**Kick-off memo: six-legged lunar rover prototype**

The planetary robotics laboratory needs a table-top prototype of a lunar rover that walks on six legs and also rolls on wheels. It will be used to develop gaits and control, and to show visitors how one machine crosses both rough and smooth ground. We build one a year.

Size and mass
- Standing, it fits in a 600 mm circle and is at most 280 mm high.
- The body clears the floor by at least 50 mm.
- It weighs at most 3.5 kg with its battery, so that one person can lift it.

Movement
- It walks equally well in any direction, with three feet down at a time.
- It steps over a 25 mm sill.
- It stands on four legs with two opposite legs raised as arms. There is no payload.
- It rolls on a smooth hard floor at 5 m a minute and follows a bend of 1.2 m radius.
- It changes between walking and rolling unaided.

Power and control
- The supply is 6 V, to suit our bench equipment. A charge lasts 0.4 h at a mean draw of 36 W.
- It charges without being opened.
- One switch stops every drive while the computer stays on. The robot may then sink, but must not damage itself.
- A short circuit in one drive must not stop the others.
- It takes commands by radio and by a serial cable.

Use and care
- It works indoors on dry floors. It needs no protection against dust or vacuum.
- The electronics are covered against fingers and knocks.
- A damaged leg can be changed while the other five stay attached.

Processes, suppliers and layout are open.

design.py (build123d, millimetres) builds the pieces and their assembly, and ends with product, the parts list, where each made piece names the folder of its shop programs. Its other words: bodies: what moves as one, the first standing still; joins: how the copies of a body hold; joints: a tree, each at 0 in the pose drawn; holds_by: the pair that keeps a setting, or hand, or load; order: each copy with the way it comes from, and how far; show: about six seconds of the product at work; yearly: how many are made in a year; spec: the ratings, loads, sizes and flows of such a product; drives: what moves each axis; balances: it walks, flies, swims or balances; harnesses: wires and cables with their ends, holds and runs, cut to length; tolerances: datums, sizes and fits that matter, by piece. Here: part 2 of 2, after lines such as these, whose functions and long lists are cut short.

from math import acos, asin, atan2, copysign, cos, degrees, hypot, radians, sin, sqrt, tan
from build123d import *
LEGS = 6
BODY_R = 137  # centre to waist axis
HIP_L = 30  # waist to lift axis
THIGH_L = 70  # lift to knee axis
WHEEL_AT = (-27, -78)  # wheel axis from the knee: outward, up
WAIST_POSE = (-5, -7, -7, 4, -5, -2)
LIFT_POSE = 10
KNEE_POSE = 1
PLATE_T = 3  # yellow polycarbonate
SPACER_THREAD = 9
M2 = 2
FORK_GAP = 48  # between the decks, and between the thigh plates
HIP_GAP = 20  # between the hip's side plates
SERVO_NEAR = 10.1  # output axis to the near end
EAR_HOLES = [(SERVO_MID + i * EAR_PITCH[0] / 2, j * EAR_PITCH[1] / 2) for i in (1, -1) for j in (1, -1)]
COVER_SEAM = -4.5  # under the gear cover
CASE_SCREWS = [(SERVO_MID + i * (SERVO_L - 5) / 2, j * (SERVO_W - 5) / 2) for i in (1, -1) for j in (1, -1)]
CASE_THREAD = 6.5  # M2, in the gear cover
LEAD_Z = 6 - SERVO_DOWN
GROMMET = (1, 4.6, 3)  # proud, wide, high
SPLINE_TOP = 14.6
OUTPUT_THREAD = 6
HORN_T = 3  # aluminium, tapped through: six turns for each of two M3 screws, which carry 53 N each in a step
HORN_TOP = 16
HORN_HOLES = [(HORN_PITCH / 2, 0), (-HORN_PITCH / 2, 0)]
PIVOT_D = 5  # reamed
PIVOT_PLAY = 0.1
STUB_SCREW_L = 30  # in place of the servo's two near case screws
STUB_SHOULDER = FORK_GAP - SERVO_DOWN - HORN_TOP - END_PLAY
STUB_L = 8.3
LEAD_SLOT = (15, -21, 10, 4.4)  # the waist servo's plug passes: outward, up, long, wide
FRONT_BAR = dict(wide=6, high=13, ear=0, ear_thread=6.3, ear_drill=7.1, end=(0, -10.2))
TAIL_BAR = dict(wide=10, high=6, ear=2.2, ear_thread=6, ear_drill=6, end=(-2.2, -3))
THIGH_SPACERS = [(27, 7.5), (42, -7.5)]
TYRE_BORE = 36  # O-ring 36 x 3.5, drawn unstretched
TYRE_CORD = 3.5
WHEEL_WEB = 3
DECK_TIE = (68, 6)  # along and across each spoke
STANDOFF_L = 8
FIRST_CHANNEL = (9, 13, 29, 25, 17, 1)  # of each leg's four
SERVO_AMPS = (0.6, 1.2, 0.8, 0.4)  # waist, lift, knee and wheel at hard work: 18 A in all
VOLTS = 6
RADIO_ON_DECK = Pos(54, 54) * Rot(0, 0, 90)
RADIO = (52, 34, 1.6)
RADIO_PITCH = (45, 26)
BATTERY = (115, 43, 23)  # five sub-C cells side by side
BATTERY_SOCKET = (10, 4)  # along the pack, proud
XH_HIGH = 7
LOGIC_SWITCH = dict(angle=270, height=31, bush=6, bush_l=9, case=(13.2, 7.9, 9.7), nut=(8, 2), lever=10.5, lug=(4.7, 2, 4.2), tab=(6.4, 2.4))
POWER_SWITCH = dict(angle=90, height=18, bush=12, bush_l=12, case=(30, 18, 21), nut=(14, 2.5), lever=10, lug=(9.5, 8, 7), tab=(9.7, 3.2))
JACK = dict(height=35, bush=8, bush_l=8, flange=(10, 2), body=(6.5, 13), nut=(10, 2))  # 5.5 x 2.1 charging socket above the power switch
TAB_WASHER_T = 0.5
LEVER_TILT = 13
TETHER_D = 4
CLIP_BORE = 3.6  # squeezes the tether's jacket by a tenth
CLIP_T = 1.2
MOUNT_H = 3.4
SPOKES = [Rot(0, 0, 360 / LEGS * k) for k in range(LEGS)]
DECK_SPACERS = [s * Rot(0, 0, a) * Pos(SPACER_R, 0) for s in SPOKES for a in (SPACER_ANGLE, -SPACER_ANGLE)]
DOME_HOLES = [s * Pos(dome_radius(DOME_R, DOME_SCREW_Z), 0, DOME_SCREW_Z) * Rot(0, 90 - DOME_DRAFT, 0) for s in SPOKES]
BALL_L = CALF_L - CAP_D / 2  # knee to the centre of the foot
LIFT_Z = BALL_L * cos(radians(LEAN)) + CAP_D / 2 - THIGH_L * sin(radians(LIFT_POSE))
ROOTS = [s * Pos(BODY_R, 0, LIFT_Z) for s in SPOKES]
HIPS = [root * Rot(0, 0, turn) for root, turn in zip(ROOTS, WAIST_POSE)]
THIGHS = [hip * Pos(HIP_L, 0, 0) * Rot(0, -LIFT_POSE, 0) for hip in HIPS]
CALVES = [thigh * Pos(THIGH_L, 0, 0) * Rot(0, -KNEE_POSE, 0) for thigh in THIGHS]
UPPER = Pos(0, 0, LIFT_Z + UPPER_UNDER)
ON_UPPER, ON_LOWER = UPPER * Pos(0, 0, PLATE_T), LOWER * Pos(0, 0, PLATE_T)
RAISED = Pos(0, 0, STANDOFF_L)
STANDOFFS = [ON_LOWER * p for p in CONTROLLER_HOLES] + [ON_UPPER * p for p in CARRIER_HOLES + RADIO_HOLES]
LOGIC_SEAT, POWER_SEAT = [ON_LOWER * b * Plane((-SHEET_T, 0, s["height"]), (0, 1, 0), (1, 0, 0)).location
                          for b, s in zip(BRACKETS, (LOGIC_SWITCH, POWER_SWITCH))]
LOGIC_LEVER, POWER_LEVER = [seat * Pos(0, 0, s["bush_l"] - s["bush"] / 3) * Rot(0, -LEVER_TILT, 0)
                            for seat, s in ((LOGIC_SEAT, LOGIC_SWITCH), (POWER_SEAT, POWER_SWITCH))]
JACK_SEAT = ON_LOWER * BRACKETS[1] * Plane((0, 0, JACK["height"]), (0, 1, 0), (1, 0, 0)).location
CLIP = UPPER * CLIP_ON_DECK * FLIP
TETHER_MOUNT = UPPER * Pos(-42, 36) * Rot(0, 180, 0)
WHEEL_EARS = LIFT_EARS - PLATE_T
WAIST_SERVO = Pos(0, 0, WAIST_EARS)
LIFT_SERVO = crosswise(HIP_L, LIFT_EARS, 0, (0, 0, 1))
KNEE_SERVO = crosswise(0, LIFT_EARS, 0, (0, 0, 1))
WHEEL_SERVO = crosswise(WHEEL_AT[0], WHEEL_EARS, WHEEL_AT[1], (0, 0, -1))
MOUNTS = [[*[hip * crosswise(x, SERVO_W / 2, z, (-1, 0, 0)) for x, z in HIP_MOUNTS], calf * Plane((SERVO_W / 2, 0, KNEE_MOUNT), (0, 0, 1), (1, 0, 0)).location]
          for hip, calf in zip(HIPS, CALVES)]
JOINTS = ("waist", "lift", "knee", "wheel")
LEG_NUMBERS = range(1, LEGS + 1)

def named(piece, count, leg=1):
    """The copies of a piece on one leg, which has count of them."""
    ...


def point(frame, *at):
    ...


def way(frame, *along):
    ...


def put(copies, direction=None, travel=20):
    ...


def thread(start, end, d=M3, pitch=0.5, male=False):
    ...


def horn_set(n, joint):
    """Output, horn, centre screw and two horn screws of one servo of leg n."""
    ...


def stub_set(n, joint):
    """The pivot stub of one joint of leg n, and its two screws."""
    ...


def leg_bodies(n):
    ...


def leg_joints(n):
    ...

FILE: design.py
def leg_order(n):
    """Leg n is built aside: hip, foot, wheel and calf, and then the thigh plates join hip and calf."""
    hip, calf = HIPS[n - 1], CALVES[n - 1]
    horn_side, pivot_side, toe = way(hip, 0, 1, 0), way(hip, 0, -1, 0), way(calf, 0, 0, -1)
    screws, nuts = named("Ear screw", 10, n), named("Ear nut", 10, n)
    hip_screws, thigh_screws, mounts = named("Hip screw", 8, n), named("Thigh screw", 4, n), named("Tie mount", 3, n)
    waist, lift, knee, wheel = [horn_set(n, joint) for joint in JOINTS]

    def fit_stub(joint, side):
        stub, *its_screws = stub_set(n, joint)
        return put(stub, side), put(its_screws, side, 40)

    return [
        {"group": f"hip {n}", "steps": [
            put(f"Hip horn plate-{n}"), put([f"Lift servo-{n}", lift[0]], horn_side, 40), put(screws[:4], horn_side), put(nuts[:4], pivot_side, 40),
            put([f"Hip front bar-{n}", f"Hip tail bar-{n}"], pivot_side, 40), put(hip_screws[:4:2], horn_side),
            put([f"Waist servo-{n}", waist[0]], pivot_side, 40), put(named("Waist screw", 4, n), ABOVE, 30), *fit_stub("waist", BELOW),
            put(named("Hip spacer", 2, n), pivot_side, 40), put(hip_screws[4::2], horn_side),
            put(f"Hip pivot plate-{n}", pivot_side), put(hip_screws[1::2], pivot_side), *fit_stub("lift", pivot_side),
            put(waist[1], ABOVE), put(waist[2], ABOVE), put(lift[1], horn_side), put(lift[2], horn_side), put(mounts[:2], horn_side)]},
        {"group": f"foot {n}", "steps": [
            put(f"Foot plate-{n}"), put(f"Foot post-{n}", toe), put(named("Foot pin", 2, n), horn_side), put(f"Foot cap-{n}", toe, 35)]},
        {"group": f"wheel {n}", "steps": [put(f"Wheel-{n}"), put(f"Tyre-{n}", horn_side)]},
        {"group": f"calf {n}", "steps": [
            put(f"Calf plate-{n}"), put([f"Knee servo-{n}", knee[0]], horn_side, 40), put(screws[4:6], horn_side), put(nuts[4:6], pivot_side, 40),
            put(f"Wheel plate-{n}", toe, 100), put(f"@foot {n}", toe, 100), put([*named("Calf screw", 2, n), f"Ankle screw-{n}"], pivot_side, 40),
            put(named("Calf nut", 3, n), horn_side), put([f"Wheel servo-{n}", wheel[0]], horn_side, 45), put(screws[6:], horn_side),
            put(nuts[6:], pivot_side, 40), *fit_stub("knee", pivot_side), put([knee[1], wheel[1]], horn_side), put([knee[2], wheel[2]], horn_side),
            put(f"@wheel {n}", horn_side), put(wheel[3:], horn_side), put(mounts[2], way(calf, 1, 0, 0))]},
        {"group": f"leg {n}", "steps": [
            put(f"Thigh horn plate-{n}"), put(named("Thigh spacer", 2, n), pivot_side), put(thigh_screws[::2], horn_side),
            put(f"@hip {n}", pivot_side, 60), put(lift[3:], horn_side), put(f"@calf {n}", pivot_side, 60), put(knee[3:], horn_side),
            put(f"Thigh pivot plate-{n}", pivot_side), put(thigh_screws[1::2], pivot_side)]},
    ]


def switch_order(name, switch, seat, lever):
    """The bracket's hole, and then the nut, pass along the slanted lever and on over the bush."""
    moves = [Vector(way(seat, 0, 0, 1)) * (switch["bush_l"] + 0.5), Vector(way(lever, 0, 0, 1)) * (switch["lever"] + 2)]
    return [{"put": [f"{name}-1", f"{name} lever-1"], "path": [list(-m) for m in moves]}, {"put": [f"{name} nut-1"], "path": [list(m) for m in moves]}]


ABOVE, BELOW = [0, 0, 1], [0, 0, -1]
POSTS, POST_SCREWS, BOARD_SCREWS = [named(p, len(STANDOFFS)) for p in ("Standoff", "Standoff screw", "Board screw")]
DECK_SCREWS = named("Deck screw", 2 * len(DECK_SPACERS))
# Each leg is screwed to the upper deck by its horn, one at a time, and the lower deck then goes on over six stubs that stand still.
# To change a leg, the lower deck and that leg's two horn screws come off; dome, boards and the other legs stay on.
ORDER = [
    put("Upper deck-1"),
    *[step for n, p in zip(LEG_NUMBERS, DOME_HOLES) for step in (
        {"group": f"tab {n}", "steps": [put(f"Dome tab-{n}"), put(f"Clinch nut-{n}", way(p, 0, 0, -1))]}, put(f"@tab {n}", ABOVE))],
    put(named("Tab screw", LEGS), BELOW), put(named("Tab nut", LEGS), ABOVE), put(POSTS[4:], ABOVE), put(POST_SCREWS[4:], BELOW),
    put(["Tether clip-1", "Tether mount-1"], BELOW), put("Clip screw-1", BELOW), put("Clip nut-1", ABOVE),
    put(named("Deck spacer", len(DECK_SPACERS)), BELOW, 50), put(DECK_SCREWS[1::2], ABOVE),
    *[step for n in LEG_NUMBERS for step in (*leg_order(n), put(f"@leg {n}", BELOW, 90), put(horn_set(n, "waist")[3:], ABOVE))],
    {"group": "lower deck", "steps": [
        put("Lower deck-1"), put(["Logic switch bracket-1", "Power switch bracket-1"], ABOVE),
        put(named("Bracket screw", 4), BELOW), put(named("Bracket nut", 4), ABOVE, 50),
        put("Charge jack-1", way(JACK_SEAT, 0, 0, 1), 30), put("Charge jack nut-1", way(JACK_SEAT, 0, 0, -1)),
        *switch_order("Logic switch", LOGIC_SWITCH, LOGIC_SEAT, LOGIC_LEVER), *switch_order("Power switch", POWER_SWITCH, POWER_SEAT, POWER_LEVER),
        put(POSTS[:4], ABOVE, 60), put(POST_SCREWS[:4], BELOW), put("Servo controller board-1", ABOVE, 60), put(BOARD_SCREWS[:4], ABOVE, 60),
        put(named("Bumper", LEGS), BELOW)]},
    put("@lower deck", BELOW, 120), put(DECK_SCREWS[::2], BELOW), put(named("Keeper washer", LEGS), BELOW), put(named("Keeper screw", LEGS), BELOW),
    {"put": named("Knee wrap", LEGS), "in_place": "wound"},
    put("Battery-1", ABOVE, 30), {"put": named("Battery strap", 2), "in_place": "tied"},
    put(["Carrier board-1", "Radio module-1"], ABOVE, 30), put(BOARD_SCREWS[4:], ABOVE, 30),
    {"group": "dome", "steps": [put("Dome-1"), put("Rim trim-1", BELOW)]}, put("@dome", ABOVE, 80),
    *[put(f"Dome screw-{k + 1}", way(p, 0, 0, 1), 12) for k, p in enumerate(DOME_HOLES)],
]

# ---- Wiring
# Rails
#   VBAT  6 V from the NiMH pack, behind its 20 A fuse, to the controller's 32 A terminal J33: Power leads, AWG12.
#         The pack is charged in place at 1 A, with both switches off, through the jack and a 2 A fuse: Charge leads
#   VS    6 V for the servos, through J37 and the 50 A power switch, which so stops every drive: Power switch leads, AWG12.
#         They take 18 A with all at hard work, when the pack gives 5.4 V, and 41 A for a moment with all stalled
#   V1 to V32  VS for one servo each, behind a resettable 2 A fuse of its own: a chafed lead or a jammed servo drops one joint only
#   VL    6 V, 0.45 A for the logic, from VBAT by a 1.5 A fuse, the logic switch and a boost stage that holds it down to
#         a pack of 3.5 V; it reaches the carrier by the Board link
#   +5V   50 mA from a regulator on each board;  +3V3  0.35 A from the carrier for the radio: Radio lead
# Each servo holds its own bridge and potentiometer, and has no brake. Its lead brings ground, its supply and one pulse channel of the
# controller, and bears its stall current: AWG24 for a lift's 3.2 A, AWG26 for the others' 2.5 A or less.
# The tether is the processor's RS-232 port, and goes on to a computer.
# Knee and wheel leads are longer than a servo's own 300: each has a soldered, sleeved extension, listed as one length
CONTROLLER, CARRIER = "Servo controller board-1", "Carrier board-1"
DRIVE_AMPS, CHARGE_AMPS, LOGIC_AMPS, RADIO_AMPS, SIGNAL_AMPS = LEGS * sum(SERVO_AMPS), 1, 0.45, 0.35, 0.005
LEAD_CORES = {"waist": (26, 1.1), "lift": (24, 1.4), "knee": (26, 1.1), "wheel": (26, 1.1)}  # AWG, pitch
FAN_LENGTHS = (65, 75, 70, 65, 55, 55)  # from each leg's deck tie to its plugs


def spot(frame, at, **directions):
    """A place and its directions, given in a link's own frame."""
    return {"at": point(frame, *at), **{name: way(frame, *v) for name, v in directions.items()}}


def bonded(*via, **more):
    return {"via": list(via), "cover": "bonded", **more}


def pin_to_pin(a, b, *wires, awg=26):
    return [[net, f"{a}.{pin}", f"{b}.{pin}", f"AWG{awg} {colour}", amps] for pin, (net, colour, amps) in enumerate(wires, 1)]


def servo_leads(n, name, servos, holds, runs):
    """Three-core leads, from the given servos of leg n to their channels of the controller."""
    channels = {joint: FIRST_CHANNEL[n - 1] + JOINTS.index(joint) for joint in servos}
    amps = dict(zip(JOINTS, SERVO_AMPS))
    return {
        "name": name, "after": "Keeper screw-1", "holds": holds,
        "ends": {**{joint: {"on": f"{joint.title()} servo-{n}", "by": "lead", "pitch": LEAD_CORES[joint][1],
                            **spot(servo, (SERVO_NEAR + GROMMET[0], 0, LEAD_Z), out=(1, 0, 0), row=(0, 1, 0))} for joint, servo in servos.items()},
                 **{f"{joint}_plug": {"board": CONTROLLER, "ref": f"J{channel}", "keyed": f"sleeve numbered {channel}"} for joint, channel in channels.items()}},
        "runs": [*runs, *[bonded("deck", FAN_LENGTHS[n - 1], f"{joint}_plug") for joint in servos]],
        "wires": [wire for joint, channel in channels.items() for wire in pin_to_pin(
            f"{joint}_plug", joint, ("GND", "flex black", amps[joint]), (f"V{channel}", "flex red", amps[joint]), (f"PWM{channel}", "flex yellow", SIGNAL_AMPS),
            awg=LEAD_CORES[joint][0])],
    }


def leg_harnesses(n):
    """Wheel, knee and lift leads gather from the foot inward, with a loop at each joint that is held at both ends.
    The waist servo's lead is threaded through the hip's side, and lies below them."""
    hip, thigh, calf, spoke = HIPS[n - 1], THIGHS[n - 1], CALVES[n - 1], ON_LOWER * SPOKES[n - 1]

    def on_mount(k, across, above):
        return {"tie": named("Tie mount", 3, n)[k], **spot(MOUNTS[n - 1][k], (0, across, MOUNT_H + above), along=(1, 0, 0))}

    def on_deck(across, above):
        return {"tie": "Lower deck-1", **spot(spoke * Pos(*DECK_TIE), (0, across, above), along=(-1, 0, 0))}

    def waist_loop(length, drop):
        return ["tail", length, *[point(hip, x, y, z - drop) for x, y, z in ((-42, 16, -10), (-52, -2, -8), (-52, -10, -22))], "deck"]

    return [
        servo_leads(n, f"Leg {n} leads", {"lift": hip * LIFT_SERVO, "knee": calf * KNEE_SERVO, "wheel": calf * WHEEL_SERVO}, {
            "shin": {"by": "tape", "on": f"Foot plate-{n}", **spot(calf, (0, 2.8, -66), along=(0, 0, 1))}, "kneecap": on_mount(2, 0, 1.1),
            "thigh": {"tie": named("Thigh spacer", 2, n)[0], **spot(thigh, (THIGH_SPACERS[0][0], 10, 12.4), along=(-1, 1, 0))},
            "hip": on_mount(0, 0, 1.9), "tail": on_mount(1, 1, 1.9), "deck": on_deck(-1, 2)}, [
            bonded("wheel", 55, point(calf, -21, -10, -96), point(calf, -9, -3, -88), "shin", 72,
                   point(calf, 11.1, 0, -33), point(calf, 11.1, 0, -10), "kneecap", 80, point(calf, -5, 0, 22), "thigh"),
            bonded("knee", 66, point(calf, -12, -5, 24), "thigh"),
            bonded("lift", 55, point(hip, 23, -3, 16), point(hip, 15, 8, 16), point(hip, 13, 16, 12), point(hip, 12, 16, 0), "hip", dressed=True),
            ["thigh", 82, point(hip, 26, 21, 24), "hip", 28, *waist_loop(122, 0)]]),
        servo_leads(n, f"Waist {n} lead", {"waist": hip * WAIST_SERVO}, {"tail": on_mount(1, -2, 1.1), "deck": on_deck(2, 1.2)}, [
            bonded("waist", 58, point(hip, LEAD_SLOT[0], HIP_GAP / 2, LEAD_SLOT[1]), point(hip, 8, 16, -19), *waist_loop(115, 3))]),
    ]


def switch_lugs(name, switch, seat):
    pitch, _, length = switch["lug"]
    return {"on": f"{name} switch-1", "by": "solder", "pitch": pitch, **spot(seat, (pitch / 2, 0, -TAB_WASHER_T - switch["case"][2] - length), out=(0, 0, -1), row=(1, 0, 0))}


HARNESSES = [
    {"name": "Power leads", "after": BOARD_SCREWS[0],
     "ends": {"inlet": {"board": CONTROLLER, "ref": "J33"},
              "pack": {"on": "Battery-1", "by": "XT60 2", "after": BOARD_SCREWS[-1],
                       **spot(ON_UPPER, (BATTERY_SOCKET[0], BATTERY[1] / 2 + BATTERY_SOCKET[1], BATTERY[2] / 2), out=(0, 1, 0), row=(-1, 0, 0))}},
     "runs": [["inlet", 76, point(UPPER, 10, 56, -4), "pack"]],
     "wires": pin_to_pin("inlet", "pack", ("GND", "silicone black", DRIVE_AMPS + LOGIC_AMPS), ("VBAT", "silicone red", DRIVE_AMPS + LOGIC_AMPS), awg=12)},
    {"name": "Power switch leads", "after": BOARD_SCREWS[0],
     "ends": {"terminal": {"board": CONTROLLER, "ref": "J37"}, "switch": switch_lugs("Power", POWER_SWITCH, POWER_SEAT)},
     "runs": [["terminal", 26, "switch"]],
     "wires": pin_to_pin("terminal", "switch", ("VBAT", "silicone red", DRIVE_AMPS), ("VS", "silicone orange", DRIVE_AMPS), awg=12)},
    {"name": "Charge leads", "after": BOARD_SCREWS[0],  # centre pin plus
     "ends": {"plug": {"board": CONTROLLER, "ref": "J38"},
              "jack": {"on": "Charge jack-1", "by": "solder", "pitch": 4, **spot(JACK_SEAT, (0, 0, -JACK["body"][1]), out=(0, 0, -1), row=(1, 0, 0))}},
     "runs": [{"via": ["plug", 85, "jack"], "cover": "twisted"}],
     "wires": pin_to_pin("plug", "jack", ("CHARGE", "red", CHARGE_AMPS), ("GND", "black", CHARGE_AMPS), awg=24)},
    {"name": "Logic switch leads", "after": BOARD_SCREWS[0],
     "ends": {"plug": {"board": CONTROLLER, "ref": "J34"}, "switch": switch_lugs("Logic", LOGIC_SWITCH, LOGIC_SEAT)},
     "runs": [{"via": ["plug", 60, "switch"], "cover": "twisted"}],
     "wires": pin_to_pin("plug", "switch", ("VFUSED", "red", LOGIC_AMPS), ("VON", "orange", LOGIC_AMPS))},
    *[harness for n in LEG_NUMBERS for harness in leg_harnesses(n)],
    {"name": "Board link", "after": "Keeper screw-1",
     "ends": {"controller": {"board": CONTROLLER, "ref": "J35"}, "carrier": {"board": CARRIER, "ref": "J1", "after": BOARD_SCREWS[-1]}},
     "runs": [{"via": ["controller", 125, point(UPPER, 12, -37, 20), point(UPPER, 20, -62, 40), "carrier"], "cover": "twisted"}],
     "wires": pin_to_pin("controller", "carrier", ("VL", "red", LOGIC_AMPS), ("GND", "black", LOGIC_AMPS), ("CMD", "yellow", SIGNAL_AMPS), ("REPLY", "white", SIGNAL_AMPS))},
    {"name": "Radio lead", "after": BOARD_SCREWS[-1],
     "ends": {"carrier": {"board": CARRIER, "ref": "J2"},
              "radio": {"on": "Radio module-1", "by": "JST XH 4", "keyed": "sleeve marked RADIO",
                        **spot(ON_UPPER * RADIO_ON_DECK * RAISED, (-RADIO_PITCH[0] / 2, 0, RADIO[2] + XH_HIGH), out=(0, 0, 1), row=(0, 1, 0))}},
     "runs": [{"via": ["carrier", 130, "radio"], "cover": "twisted"}],
     "wires": pin_to_pin("carrier", "radio", ("+3V3", "red", RADIO_AMPS), ("GND", "black", RADIO_AMPS), ("RADIO_RX", "yellow", SIGNAL_AMPS), ("RADIO_TX", "white", SIGNAL_AMPS))},
    {"name": "Tether", "after": BOARD_SCREWS[-1],
     "ends": {"carrier": {"board": CARRIER, "ref": "J3"},
              "computer": {"by": "open", "at": [-325, 290, TETHER_D / 2], "out": [0.8, -0.6, 0]}},
     "holds": {"tie": {"tie": "Tether mount-1", **spot(TETHER_MOUNT, (0, 0, MOUNT_H + TETHER_D / 2), along=(1, 0, 0))},
               "clip": {"by": "Tether clip-1", **spot(CLIP, (0, 0, CLIP_BORE / 2 + CLIP_T), along=(0, 1, 0))}},
     "runs": [["carrier", 150, point(ON_UPPER, -24, -10, 36), point(ON_UPPER, -22, 32, 6), "tie", 37, "clip", 373, "computer"]],
     "cables": [{"kind": "4x0.14 grey cable", "d": TETHER_D, "from": "carrier", "to": "computer", "cores": [
         [net, str(pin), str(pin), colour, SIGNAL_AMPS] for pin, (net, colour) in enumerate((("SOUT", "white"), ("SIN", "green"), ("ATN", "yellow"), ("GND", "brown")), 1)]}]},
]

# ---- At work: it walks on alternate tripods, raises two legs as arms, then kneels on its wheels, rolls and steers into a bend
TRIPODS = ((1, 3, 5), (2, 4, 6))
ARMS = (1, 4)
PAIRS = (ARMS, (3, 6), (2, 5))  # they change to wheels two at a time, each pair raised clear of the floor while its knees and waists swing
HALF_STRIDE = 25
STEP_HEIGHT = 30
SWING_LIFT = 30
BEND_RADIUS = 1200
ROLLING_LEAN = 80  # of the calf, from upright
ROLLING_WAISTS = (60, -60, 0)  # of each pair: all wheels in line with legs 2 and 5, and swung away from the tether
ROLLING_KNEE_Z = TYRE_BORE / 2 + TYRE_CORD - Vector(WHEEL_AT).rotate(Axis.Z, ROLLING_LEAN).Y
ROLLING_LIFT = degrees(asin((ROLLING_KNEE_Z - LIFT_Z) / THIGH_L))


def leg_pose(legs, lift, knee, waist=None):
    """Joint values, which count from the standing pose."""
    return {f"{joint} {n}": round(angle - standing, 1) for n in legs for joint, angle, standing in
            zip(JOINTS, (waist, lift, knee), (WAIST_POSE[n - 1], LIFT_POSE, KNEE_POSE)) if angle is not None}


def stride(*tripod_moves):
    """Joint values that carry each tripod's feet so far forward and up."""
    values = {}
    for legs, (forward, up) in zip(TRIPODS, tripod_moves):
        for n in legs:
            x, y, z = (ROOTS[n - 1].inverse() * Pos(0, -forward, up) * CALVES[n - 1] * Pos(0, 0, -BALL_L)).position
            out = hypot(x, y) - HIP_L
            span = hypot(out, z)
            lift = atan2(z, out) + acos((THIGH_L**2 + span**2 - BALL_L**2) / (2 * THIGH_L * span))
            knee = acos((THIGH_L**2 + BALL_L**2 - span**2) / (2 * THIGH_L * BALL_L))
            values |= leg_pose([n], degrees(lift), degrees(knee) - 90, degrees(atan2(y, x)))
    return values


def steered(n, straight):
    """The waist angle that points wheel n's axle at the middle of the bend, and the radius on which the wheel then rolls."""
    reach = HIP_L + THIGH_L * cos(radians(ROLLING_LIFT)) + Vector(WHEEL_AT).rotate(Axis.Z, ROLLING_LEAN).X
    ahead, aside, _ = ((ROOTS[n - 1] * Rot(0, 0, straight)).inverse() * SPOKES[1] * Pos(0, BEND_RADIUS)).position
    side, span = copysign(1, aside), hypot(ahead, aside)
    return straight + side * degrees(asin(reach / span) - asin(ahead / span)), side * sqrt(span**2 - reach**2) - (WHEEL_EARS + HORN_TOP + WHEEL_WEB / 2)


BEND = {n: steered(n, waist) for legs, waist in zip(PAIRS, ROLLING_WAISTS) for n in legs}
ROLLING_KNEE = ROLLING_LEAN - ROLLING_LIFT
FORE, MID, AFT, ALOFT = (HALF_STRIDE, 0), (0, 0), (-HALF_STRIDE, 0), (0, STEP_HEIGHT)
SHOW = [
    *[{"move": stride(*feet), "seconds": 0.35} for feet in ((ALOFT, MID), (FORE, AFT), (MID, ALOFT), (AFT, FORE), (ALOFT, MID), (MID, MID))],
    *[{"move": leg_pose(ARMS, *angles), "seconds": 0.5} for angles in ((50, KNEE_POSE), (50, 60))],
    *[{"move": leg_pose(legs, *angles), "seconds": seconds} for legs, waist in zip(PAIRS, ROLLING_WAISTS) for angles, seconds in (
        ((SWING_LIFT, None), 0.2), ((SWING_LIFT, ROLLING_KNEE, waist), 0.6), ((ROLLING_LIFT, None), 0.35))],
    {"move": {f"wheel {n}": copysign(360, radius) for n, (_, radius) in BEND.items()}, "seconds": 1.2, "steady": True},
    {"move": {joint: value for n, (waist, radius) in BEND.items() for joint, value in (
        *leg_pose([n], None, None, waist).items(), (f"wheel {n}", round(copysign(360, radius) + 360 * radius / BEND_RADIUS)))}, "seconds": 1.4, "steady": True},
]

# All four servos have one case and spline; the lift, which carries the body at arm's length, takes the strongest
JOINT_SERVOS = {  # as sold, grams
    "Waist": ("hobby servo standard 55 g, metal gears, two ball bearings, potentiometer, 180 deg, 0.94 N m, 6 V, 2.5 A stalled", 54),
    "Lift": ("hobby servo standard 65 g, digital, steel gears, two ball bearings, potentiometer, 180 deg, 2.6 N m, 6 V, 3.2 A stalled", 63.8),
    "Knee": ("hobby servo standard 60 g, digital, metal gears, two ball bearings, potentiometer, 180 deg, 1.75 N m, 6 V, 2.3 A stalled", 58.8)}
STALL = {"waist": (0.94, 300), "lift": (2.6, 370), "knee": (1.75, 330), "wheel": (0.4, 315)}  # N m, and degrees a second unloaded, at 6 V
DRIVE_SERVO = "continuous-rotation hobby servo, standard case, 42 g, 0.4 N m, 6 V, 1 A stalled"
SMALL_TOGGLE = "miniature toggle switch, M6 bush, single pole on-off, 3 A 28 V DC"
LARGE_TOGGLE = "heavy toggle switch, M12 bush, short lever, single pole on-off, 50 A 12 V DC"
YELLOW = {"material": "PC", "finish": "#fcc21b plastic"}
BLACK_BAR = {"material": "aluminium 6061-T6", "finish": "black anodised"}
LONG_SPACER = {"folder": "long_spacer", **BLACK_BAR,
               "threads": [thread([0, 0, 0], [0, 0, SPACER_THREAD]), thread([0, 0, FORK_GAP], [0, 0, FORK_GAP - SPACER_THREAD])]}
OUTPUT = {"material": "brass", "finish": "brass", "grams": 1.2, "threads": [thread([0, 0, SPLINE_TOP], [0, 0, SPLINE_TOP - OUTPUT_THREAD])]}
CASE = {"material": "pa6, glass-filled", "finish": "black plastic"}

product = {
    "name": "Six-legged lunar rover prototype (wheel-legged hexapod robot)",
    "yearly": 1,
    "pieces": {
        **{name: {"folder": name.lower().replace(" ", "_"), **YELLOW} for name in (
            "Lower deck", "Upper deck", "Hip horn plate", "Hip pivot plate", "Thigh horn plate", "Thigh pivot plate",
            "Calf plate", "Wheel plate", "Foot plate")},
        "Deck spacer": LONG_SPACER,
        "Thigh spacer": LONG_SPACER,
        "Hip spacer": {"folder": "hip_spacer", **BLACK_BAR, "threads": [thread([0, 0, 0], [0, 0, HIP_GAP])]},
        **{name: {"folder": name.lower().replace(" ", "_"), **BLACK_BAR, "threads": [
            thread(*[[bar["end"][0], side * HIP_GAP / 2, bar["end"][1]] for side in (1, -1)]),
            *[thread([bar["ear"], y, 0], [bar["ear"], y, -bar["ear_thread"]]) for _, y in EAR_HOLES[:2]]]}
           for name, bar in (("Hip front bar", FRONT_BAR), ("Hip tail bar", TAIL_BAR))},
        "Dome": {"folder": "dome", "material": "ABS", "finish": "white plastic"},
        "Dome tab": {"folder": "dome_tab", "material": "aluminium 5052-H32", "finish": "black anodised"},
        "Logic switch bracket": {"folder": "logic_switch_bracket", "material": "aluminium 5052-H32", "finish": "dark grey paint"},
        "Power switch bracket": {"folder": "power_switch_bracket", "material": "aluminium 5052-H32", "finish": "dark grey paint"},
        "Servo controller board": {"folder": "servo_controller", "material": "FR4", "finish": "green plastic"},
        "Carrier board": {"folder": "carrier_board", "material": "FR4", "finish": "green plastic"},
        "Pivot stub": {"folder": "pivot_stub", "material": "acetal (POM)", "finish": "black plastic"},
        "Foot post": {"folder": "foot_post", "material": "acetal (POM)", "finish": "black plastic"},
        "Wheel": {"folder": "wheel", "material": "acetal (POM)", "finish": "black plastic"},
        **{f"{joint} servo": {"bought": sold, **CASE, "grams": grams, "threads": [
            thread([x, y, COVER_SEAM], [x, y, COVER_SEAM + CASE_THREAD], M2, 0.4) for x, y in CASE_SCREWS[:2]]} for joint, (sold, grams) in JOINT_SERVOS.items()},
        **{f"{joint} servo output": {"bought": sold, **OUTPUT} for joint, (sold, _) in JOINT_SERVOS.items()},
        "Wheel servo": {"bought": DRIVE_SERVO, **CASE, "grams": 40.8},
        "Wheel servo output": {"bought": DRIVE_SERVO, **OUTPUT},
        "Horn": {"bought": "round aluminium servo horn 24 mm, 24-tooth spline, tapped M3", "material": "aluminium 6061-T6", "finish": "aluminium", "grams": 3.6,
                 "threads": [thread([x, y, HORN_TOP], [x, y, HORN_TOP - HORN_T]) for x, y in HORN_HOLES]},
        "Bumper": {"bought": "self-adhesive rubber foot 12 x 6, 2 kg", "material": "rubber", "finish": "black rubber", "grams": 0.56},
        "Tyre": {"bought": "ORING 36x3.5", "material": "rubber NBR", "finish": "black rubber"},
        "Foot cap": {"bought": "round rubber end cap 9.5 x 26", "material": "rubber", "finish": "black rubber", "grams": 1.8},
        "Foot pin": {"bought": "ISO2338 2x10", "finish": "steel"},
        "Rim trim": {"bought": "self-adhesive rubber edge trim for 1.5 mm sheet, 4 high, 705 long", "material": "rubber EPDM", "finish": "black rubber", "grams": 5},
        "Battery": {"bought": "NiMH battery pack, 5 sub-C cells, 6 V 3 Ah, with 20 A resettable fuse and XT60 socket", "finish": "dark green plastic", "grams": 300},
        "Battery strap": {"bought": "hook-and-loop strap 10 x 200", "material": "fabric", "finish": "black fabric", "grams": 1.5},
        "Radio module": {"bought": "802.11b serial radio module with chip aerial, 3.3 V 0.35 A", "finish": "tinned", "grams": 32},
        "Logic switch": {"bought": SMALL_TOGGLE, "material": "brass", "finish": "nickel plated", "grams": 3.5,
                         "threads": [thread([0, 0, 0.5], [0, 0, LOGIC_SWITCH["bush_l"]], LOGIC_SWITCH["bush"], 0.75, True)]},
        "Logic switch lever": {"bought": SMALL_TOGGLE, "material": "brass", "finish": "chrome", "grams": 0.8},
        "Logic switch nut": {"bought": "panel nut M6 x 0.75, 8 across flats", "material": "brass", "finish": "nickel plated", "grams": 0.5,
                             "threads": [thread([0, 0, 0], [0, 0, LOGIC_SWITCH["nut"][1]], LOGIC_SWITCH["bush"], 0.75)]},
        "Power switch": {"bought": LARGE_TOGGLE, "material": "brass", "finish": "nickel plated", "grams": 26,
                         "threads": [thread([0, 0, 0.5], [0, 0, POWER_SWITCH["bush_l"]], POWER_SWITCH["bush"], 1, True)]},
        "Power switch lever": {"bought": LARGE_TOGGLE, "material": "brass", "finish": "chrome", "grams": 4},
        "Power switch nut": {"bought": "panel nut M12 x 1, 14 across flats", "material": "brass", "finish": "nickel plated", "grams": 1.2,
                             "threads": [thread([0, 0, 0], [0, 0, POWER_SWITCH["nut"][1]], POWER_SWITCH["bush"], 1)]},
        "Charge jack": {"bought": "JACK 5.5x2.1", "finish": "black plastic"},
        "Charge jack nut": {"bought": "panel nut M8 x 1, 10 across flats", "material": "brass", "finish": "nickel plated", "grams": 0.6,
                            "threads": [thread([0, 0, 0], [0, 0, JACK["nut"][1]], JACK["bush"], 1)]},
        "Tether clip": {"bought": "nylon P-clip 3.6 mm, 10 wide, M3, black", "material": "pa6", "finish": "black plastic", "grams": 0.5},
        "Knee wrap": {"bought": "black PVC insulating tape, 19 wide, 230 long", "material": "PVC", "finish": "black plastic", "grams": 0.8},
        **{f"{use} mount": {"bought": "self-adhesive cable tie mount 9.5 x 9.5, black", "material": "pa6", "finish": "black plastic", "grams": 0.15}
           for use in ("Tie", "Tether")},
        "Standoff": {"bought": "hexagon standoff M3 x 8, female-female, 5.5 across flats, brass", "material": "brass", "finish": "brass", "grams": 1.4,
                     "threads": [thread([0, 0, 0], [0, 0, STANDOFF_L])]},
        # A machine screw without a lock nut has a nylon patch, since liquid thread lock cracks polycarbonate
        **{f"{use} screw": {"bought": "ISO7380 M3x6 nylon patch", "finish": "blackened steel"} for use in ("Dome", "Standoff", "Board", "Spline", "Horn")},
        "Waist screw": {"bought": "ISO7380 M3x8 nylon patch", "finish": "blackened steel"},
        **{f"{use} screw": {"bought": "ISO7380 M3x10 nylon patch", "finish": "blackened steel"} for use in ("Deck", "Hip", "Thigh")},
        **{f"{use} screw": {"bought": "ISO7380 M3x10", "finish": "blackened steel"} for use in ("Tab", "Bracket", "Clip", "Ear")},
        "Calf screw": {"bought": "ISO7380 M3x16", "finish": "blackened steel"},
        "Ankle screw": {"bought": "ISO7380 M3x14", "finish": "blackened steel"},
        "Stub screw": {"bought": "servo case screw M2 x 30, cross recess, thread 8 long", "material": "steel", "finish": "blackened steel", "grams": 0.8,
                       "threads": [thread([0, 0, 8 - STUB_SCREW_L], [0, 0, -STUB_SCREW_L], M2, 0.4, True)]},
        "Keeper screw": {"bought": "TAPPING 2.2x6.5", "finish": "blackened steel"},
        "Keeper washer": {"bought": "large washer ISO 7093 M2.5, 8 x 0.8", "material": "steel", "finish": "blackened steel", "grams": 0.28},
        "Clinch nut": {"bought": "CLINCH M3", "finish": "zinc steel"},
        **{f"{use} nut": {"bought": "ISO10511 M3", "finish": "blackened steel"} for use in ("Tab", "Bracket", "Clip", "Calf", "Ear")},
    },
    "bodies": {"body": ["Lower deck-1"], **{name: copies for n in LEG_NUMBERS for name, copies in leg_bodies(n).items()},
               "logic lever": ["Logic switch lever-1"], "power lever": ["Power switch lever-1"]},
    "joins": [
        # Trim, bumpers, mounts and tape stick by their own adhesive
        ["Rim trim-1", "Dome-1", "glue"], ["Tether mount-1", "Upper deck-1", "glue"],
        *[[strap, held, "tie"] for strap in named("Battery strap", 2) for held in ("Battery-1", "Upper deck-1")],  # closed by hook and loop
        *[[bumper, "Lower deck-1", "glue"] for bumper in named("Bumper", LEGS)],
        *[[mount, f"{joint} servo-{n}", "glue"] for n in LEG_NUMBERS for mount, joint in zip(named("Tie mount", 3, n), ("Waist", "Waist", "Knee"))],
        *[[f"Knee wrap-{n}", f"Knee servo-{n}", "glue"] for n in LEG_NUMBERS],
        *[[f"{a}-{n}", f"{b}-{n}", "press"] for n in LEG_NUMBERS for a, b in (("Foot cap", "Foot post"), ("Tyre", "Wheel"))],  # stretched on by hand
    ],
    "joints": [
        *[joint for n in LEG_NUMBERS for joint in leg_joints(n)],
        *[{"name": f"{name} switch", "type": "hinge", "on": "body", "moves": f"{name} lever", "at": point(lever, 0, 0, 0), "axis": way(lever, 0, 1, 0),
           "range": [0, 2 * LEVER_TILT], "holds_by": [f"{name.title()} switch-1", f"{name.title()} switch lever-1"]}
          for name, lever in (("logic", LOGIC_LEVER), ("power", POWER_LEVER))],
    ],
    # Peak is the servo's stall torque at 6 V, and rated the third of it that a hobby servo bears in steady use. Without help from the
    # feet's grip, a lift holds 0.36 N m on six feet, 0.50 on six wheels, 0.60 on four feet, 0.83 on four wheels, and up to 0.90
    # for the half of each stride that it is down (0.6 as root mean square). On a pack that has sagged to 5.2 V it stalls at 2.25
    "drives": [{"joint": f"{joint} {n}", "by": [f"{joint.title()} servo-{n}", f"{joint.title()} servo output-{n}"], "brake": False,
                "rated": round(0.33 * peak, 2), "peak": peak, "speed": speed} for n in LEG_NUMBERS for joint, (peak, speed) in STALL.items()],
    "tolerances": {
        "Lower deck": {"features": [{"at": point(s, BODY_R, 0, PLATE_T / 2), "size": "H8"} for s in SPOKES]},
        "Thigh pivot plate": {"features": [{"at": [x, 0, PLATE_T / 2], "size": "H8"} for x in (0, THIGH_L)]},
        "Pivot stub": {"features": [{"at": [(PIVOT_D - PIVOT_PLAY) / 2, 0, (STUB_SHOULDER + STUB_L) / 2], "size": "h11"}]},
        "together": [["Foot post", "Foot plate"]],
    },
    "balances": True,
    "harnesses": HARNESSES,
    "order": ORDER,
    "show": SHOW,
    "spec": {"grams": 3000, "volts": VOLTS, "watts": 36, "run_hours": 0.4},
}
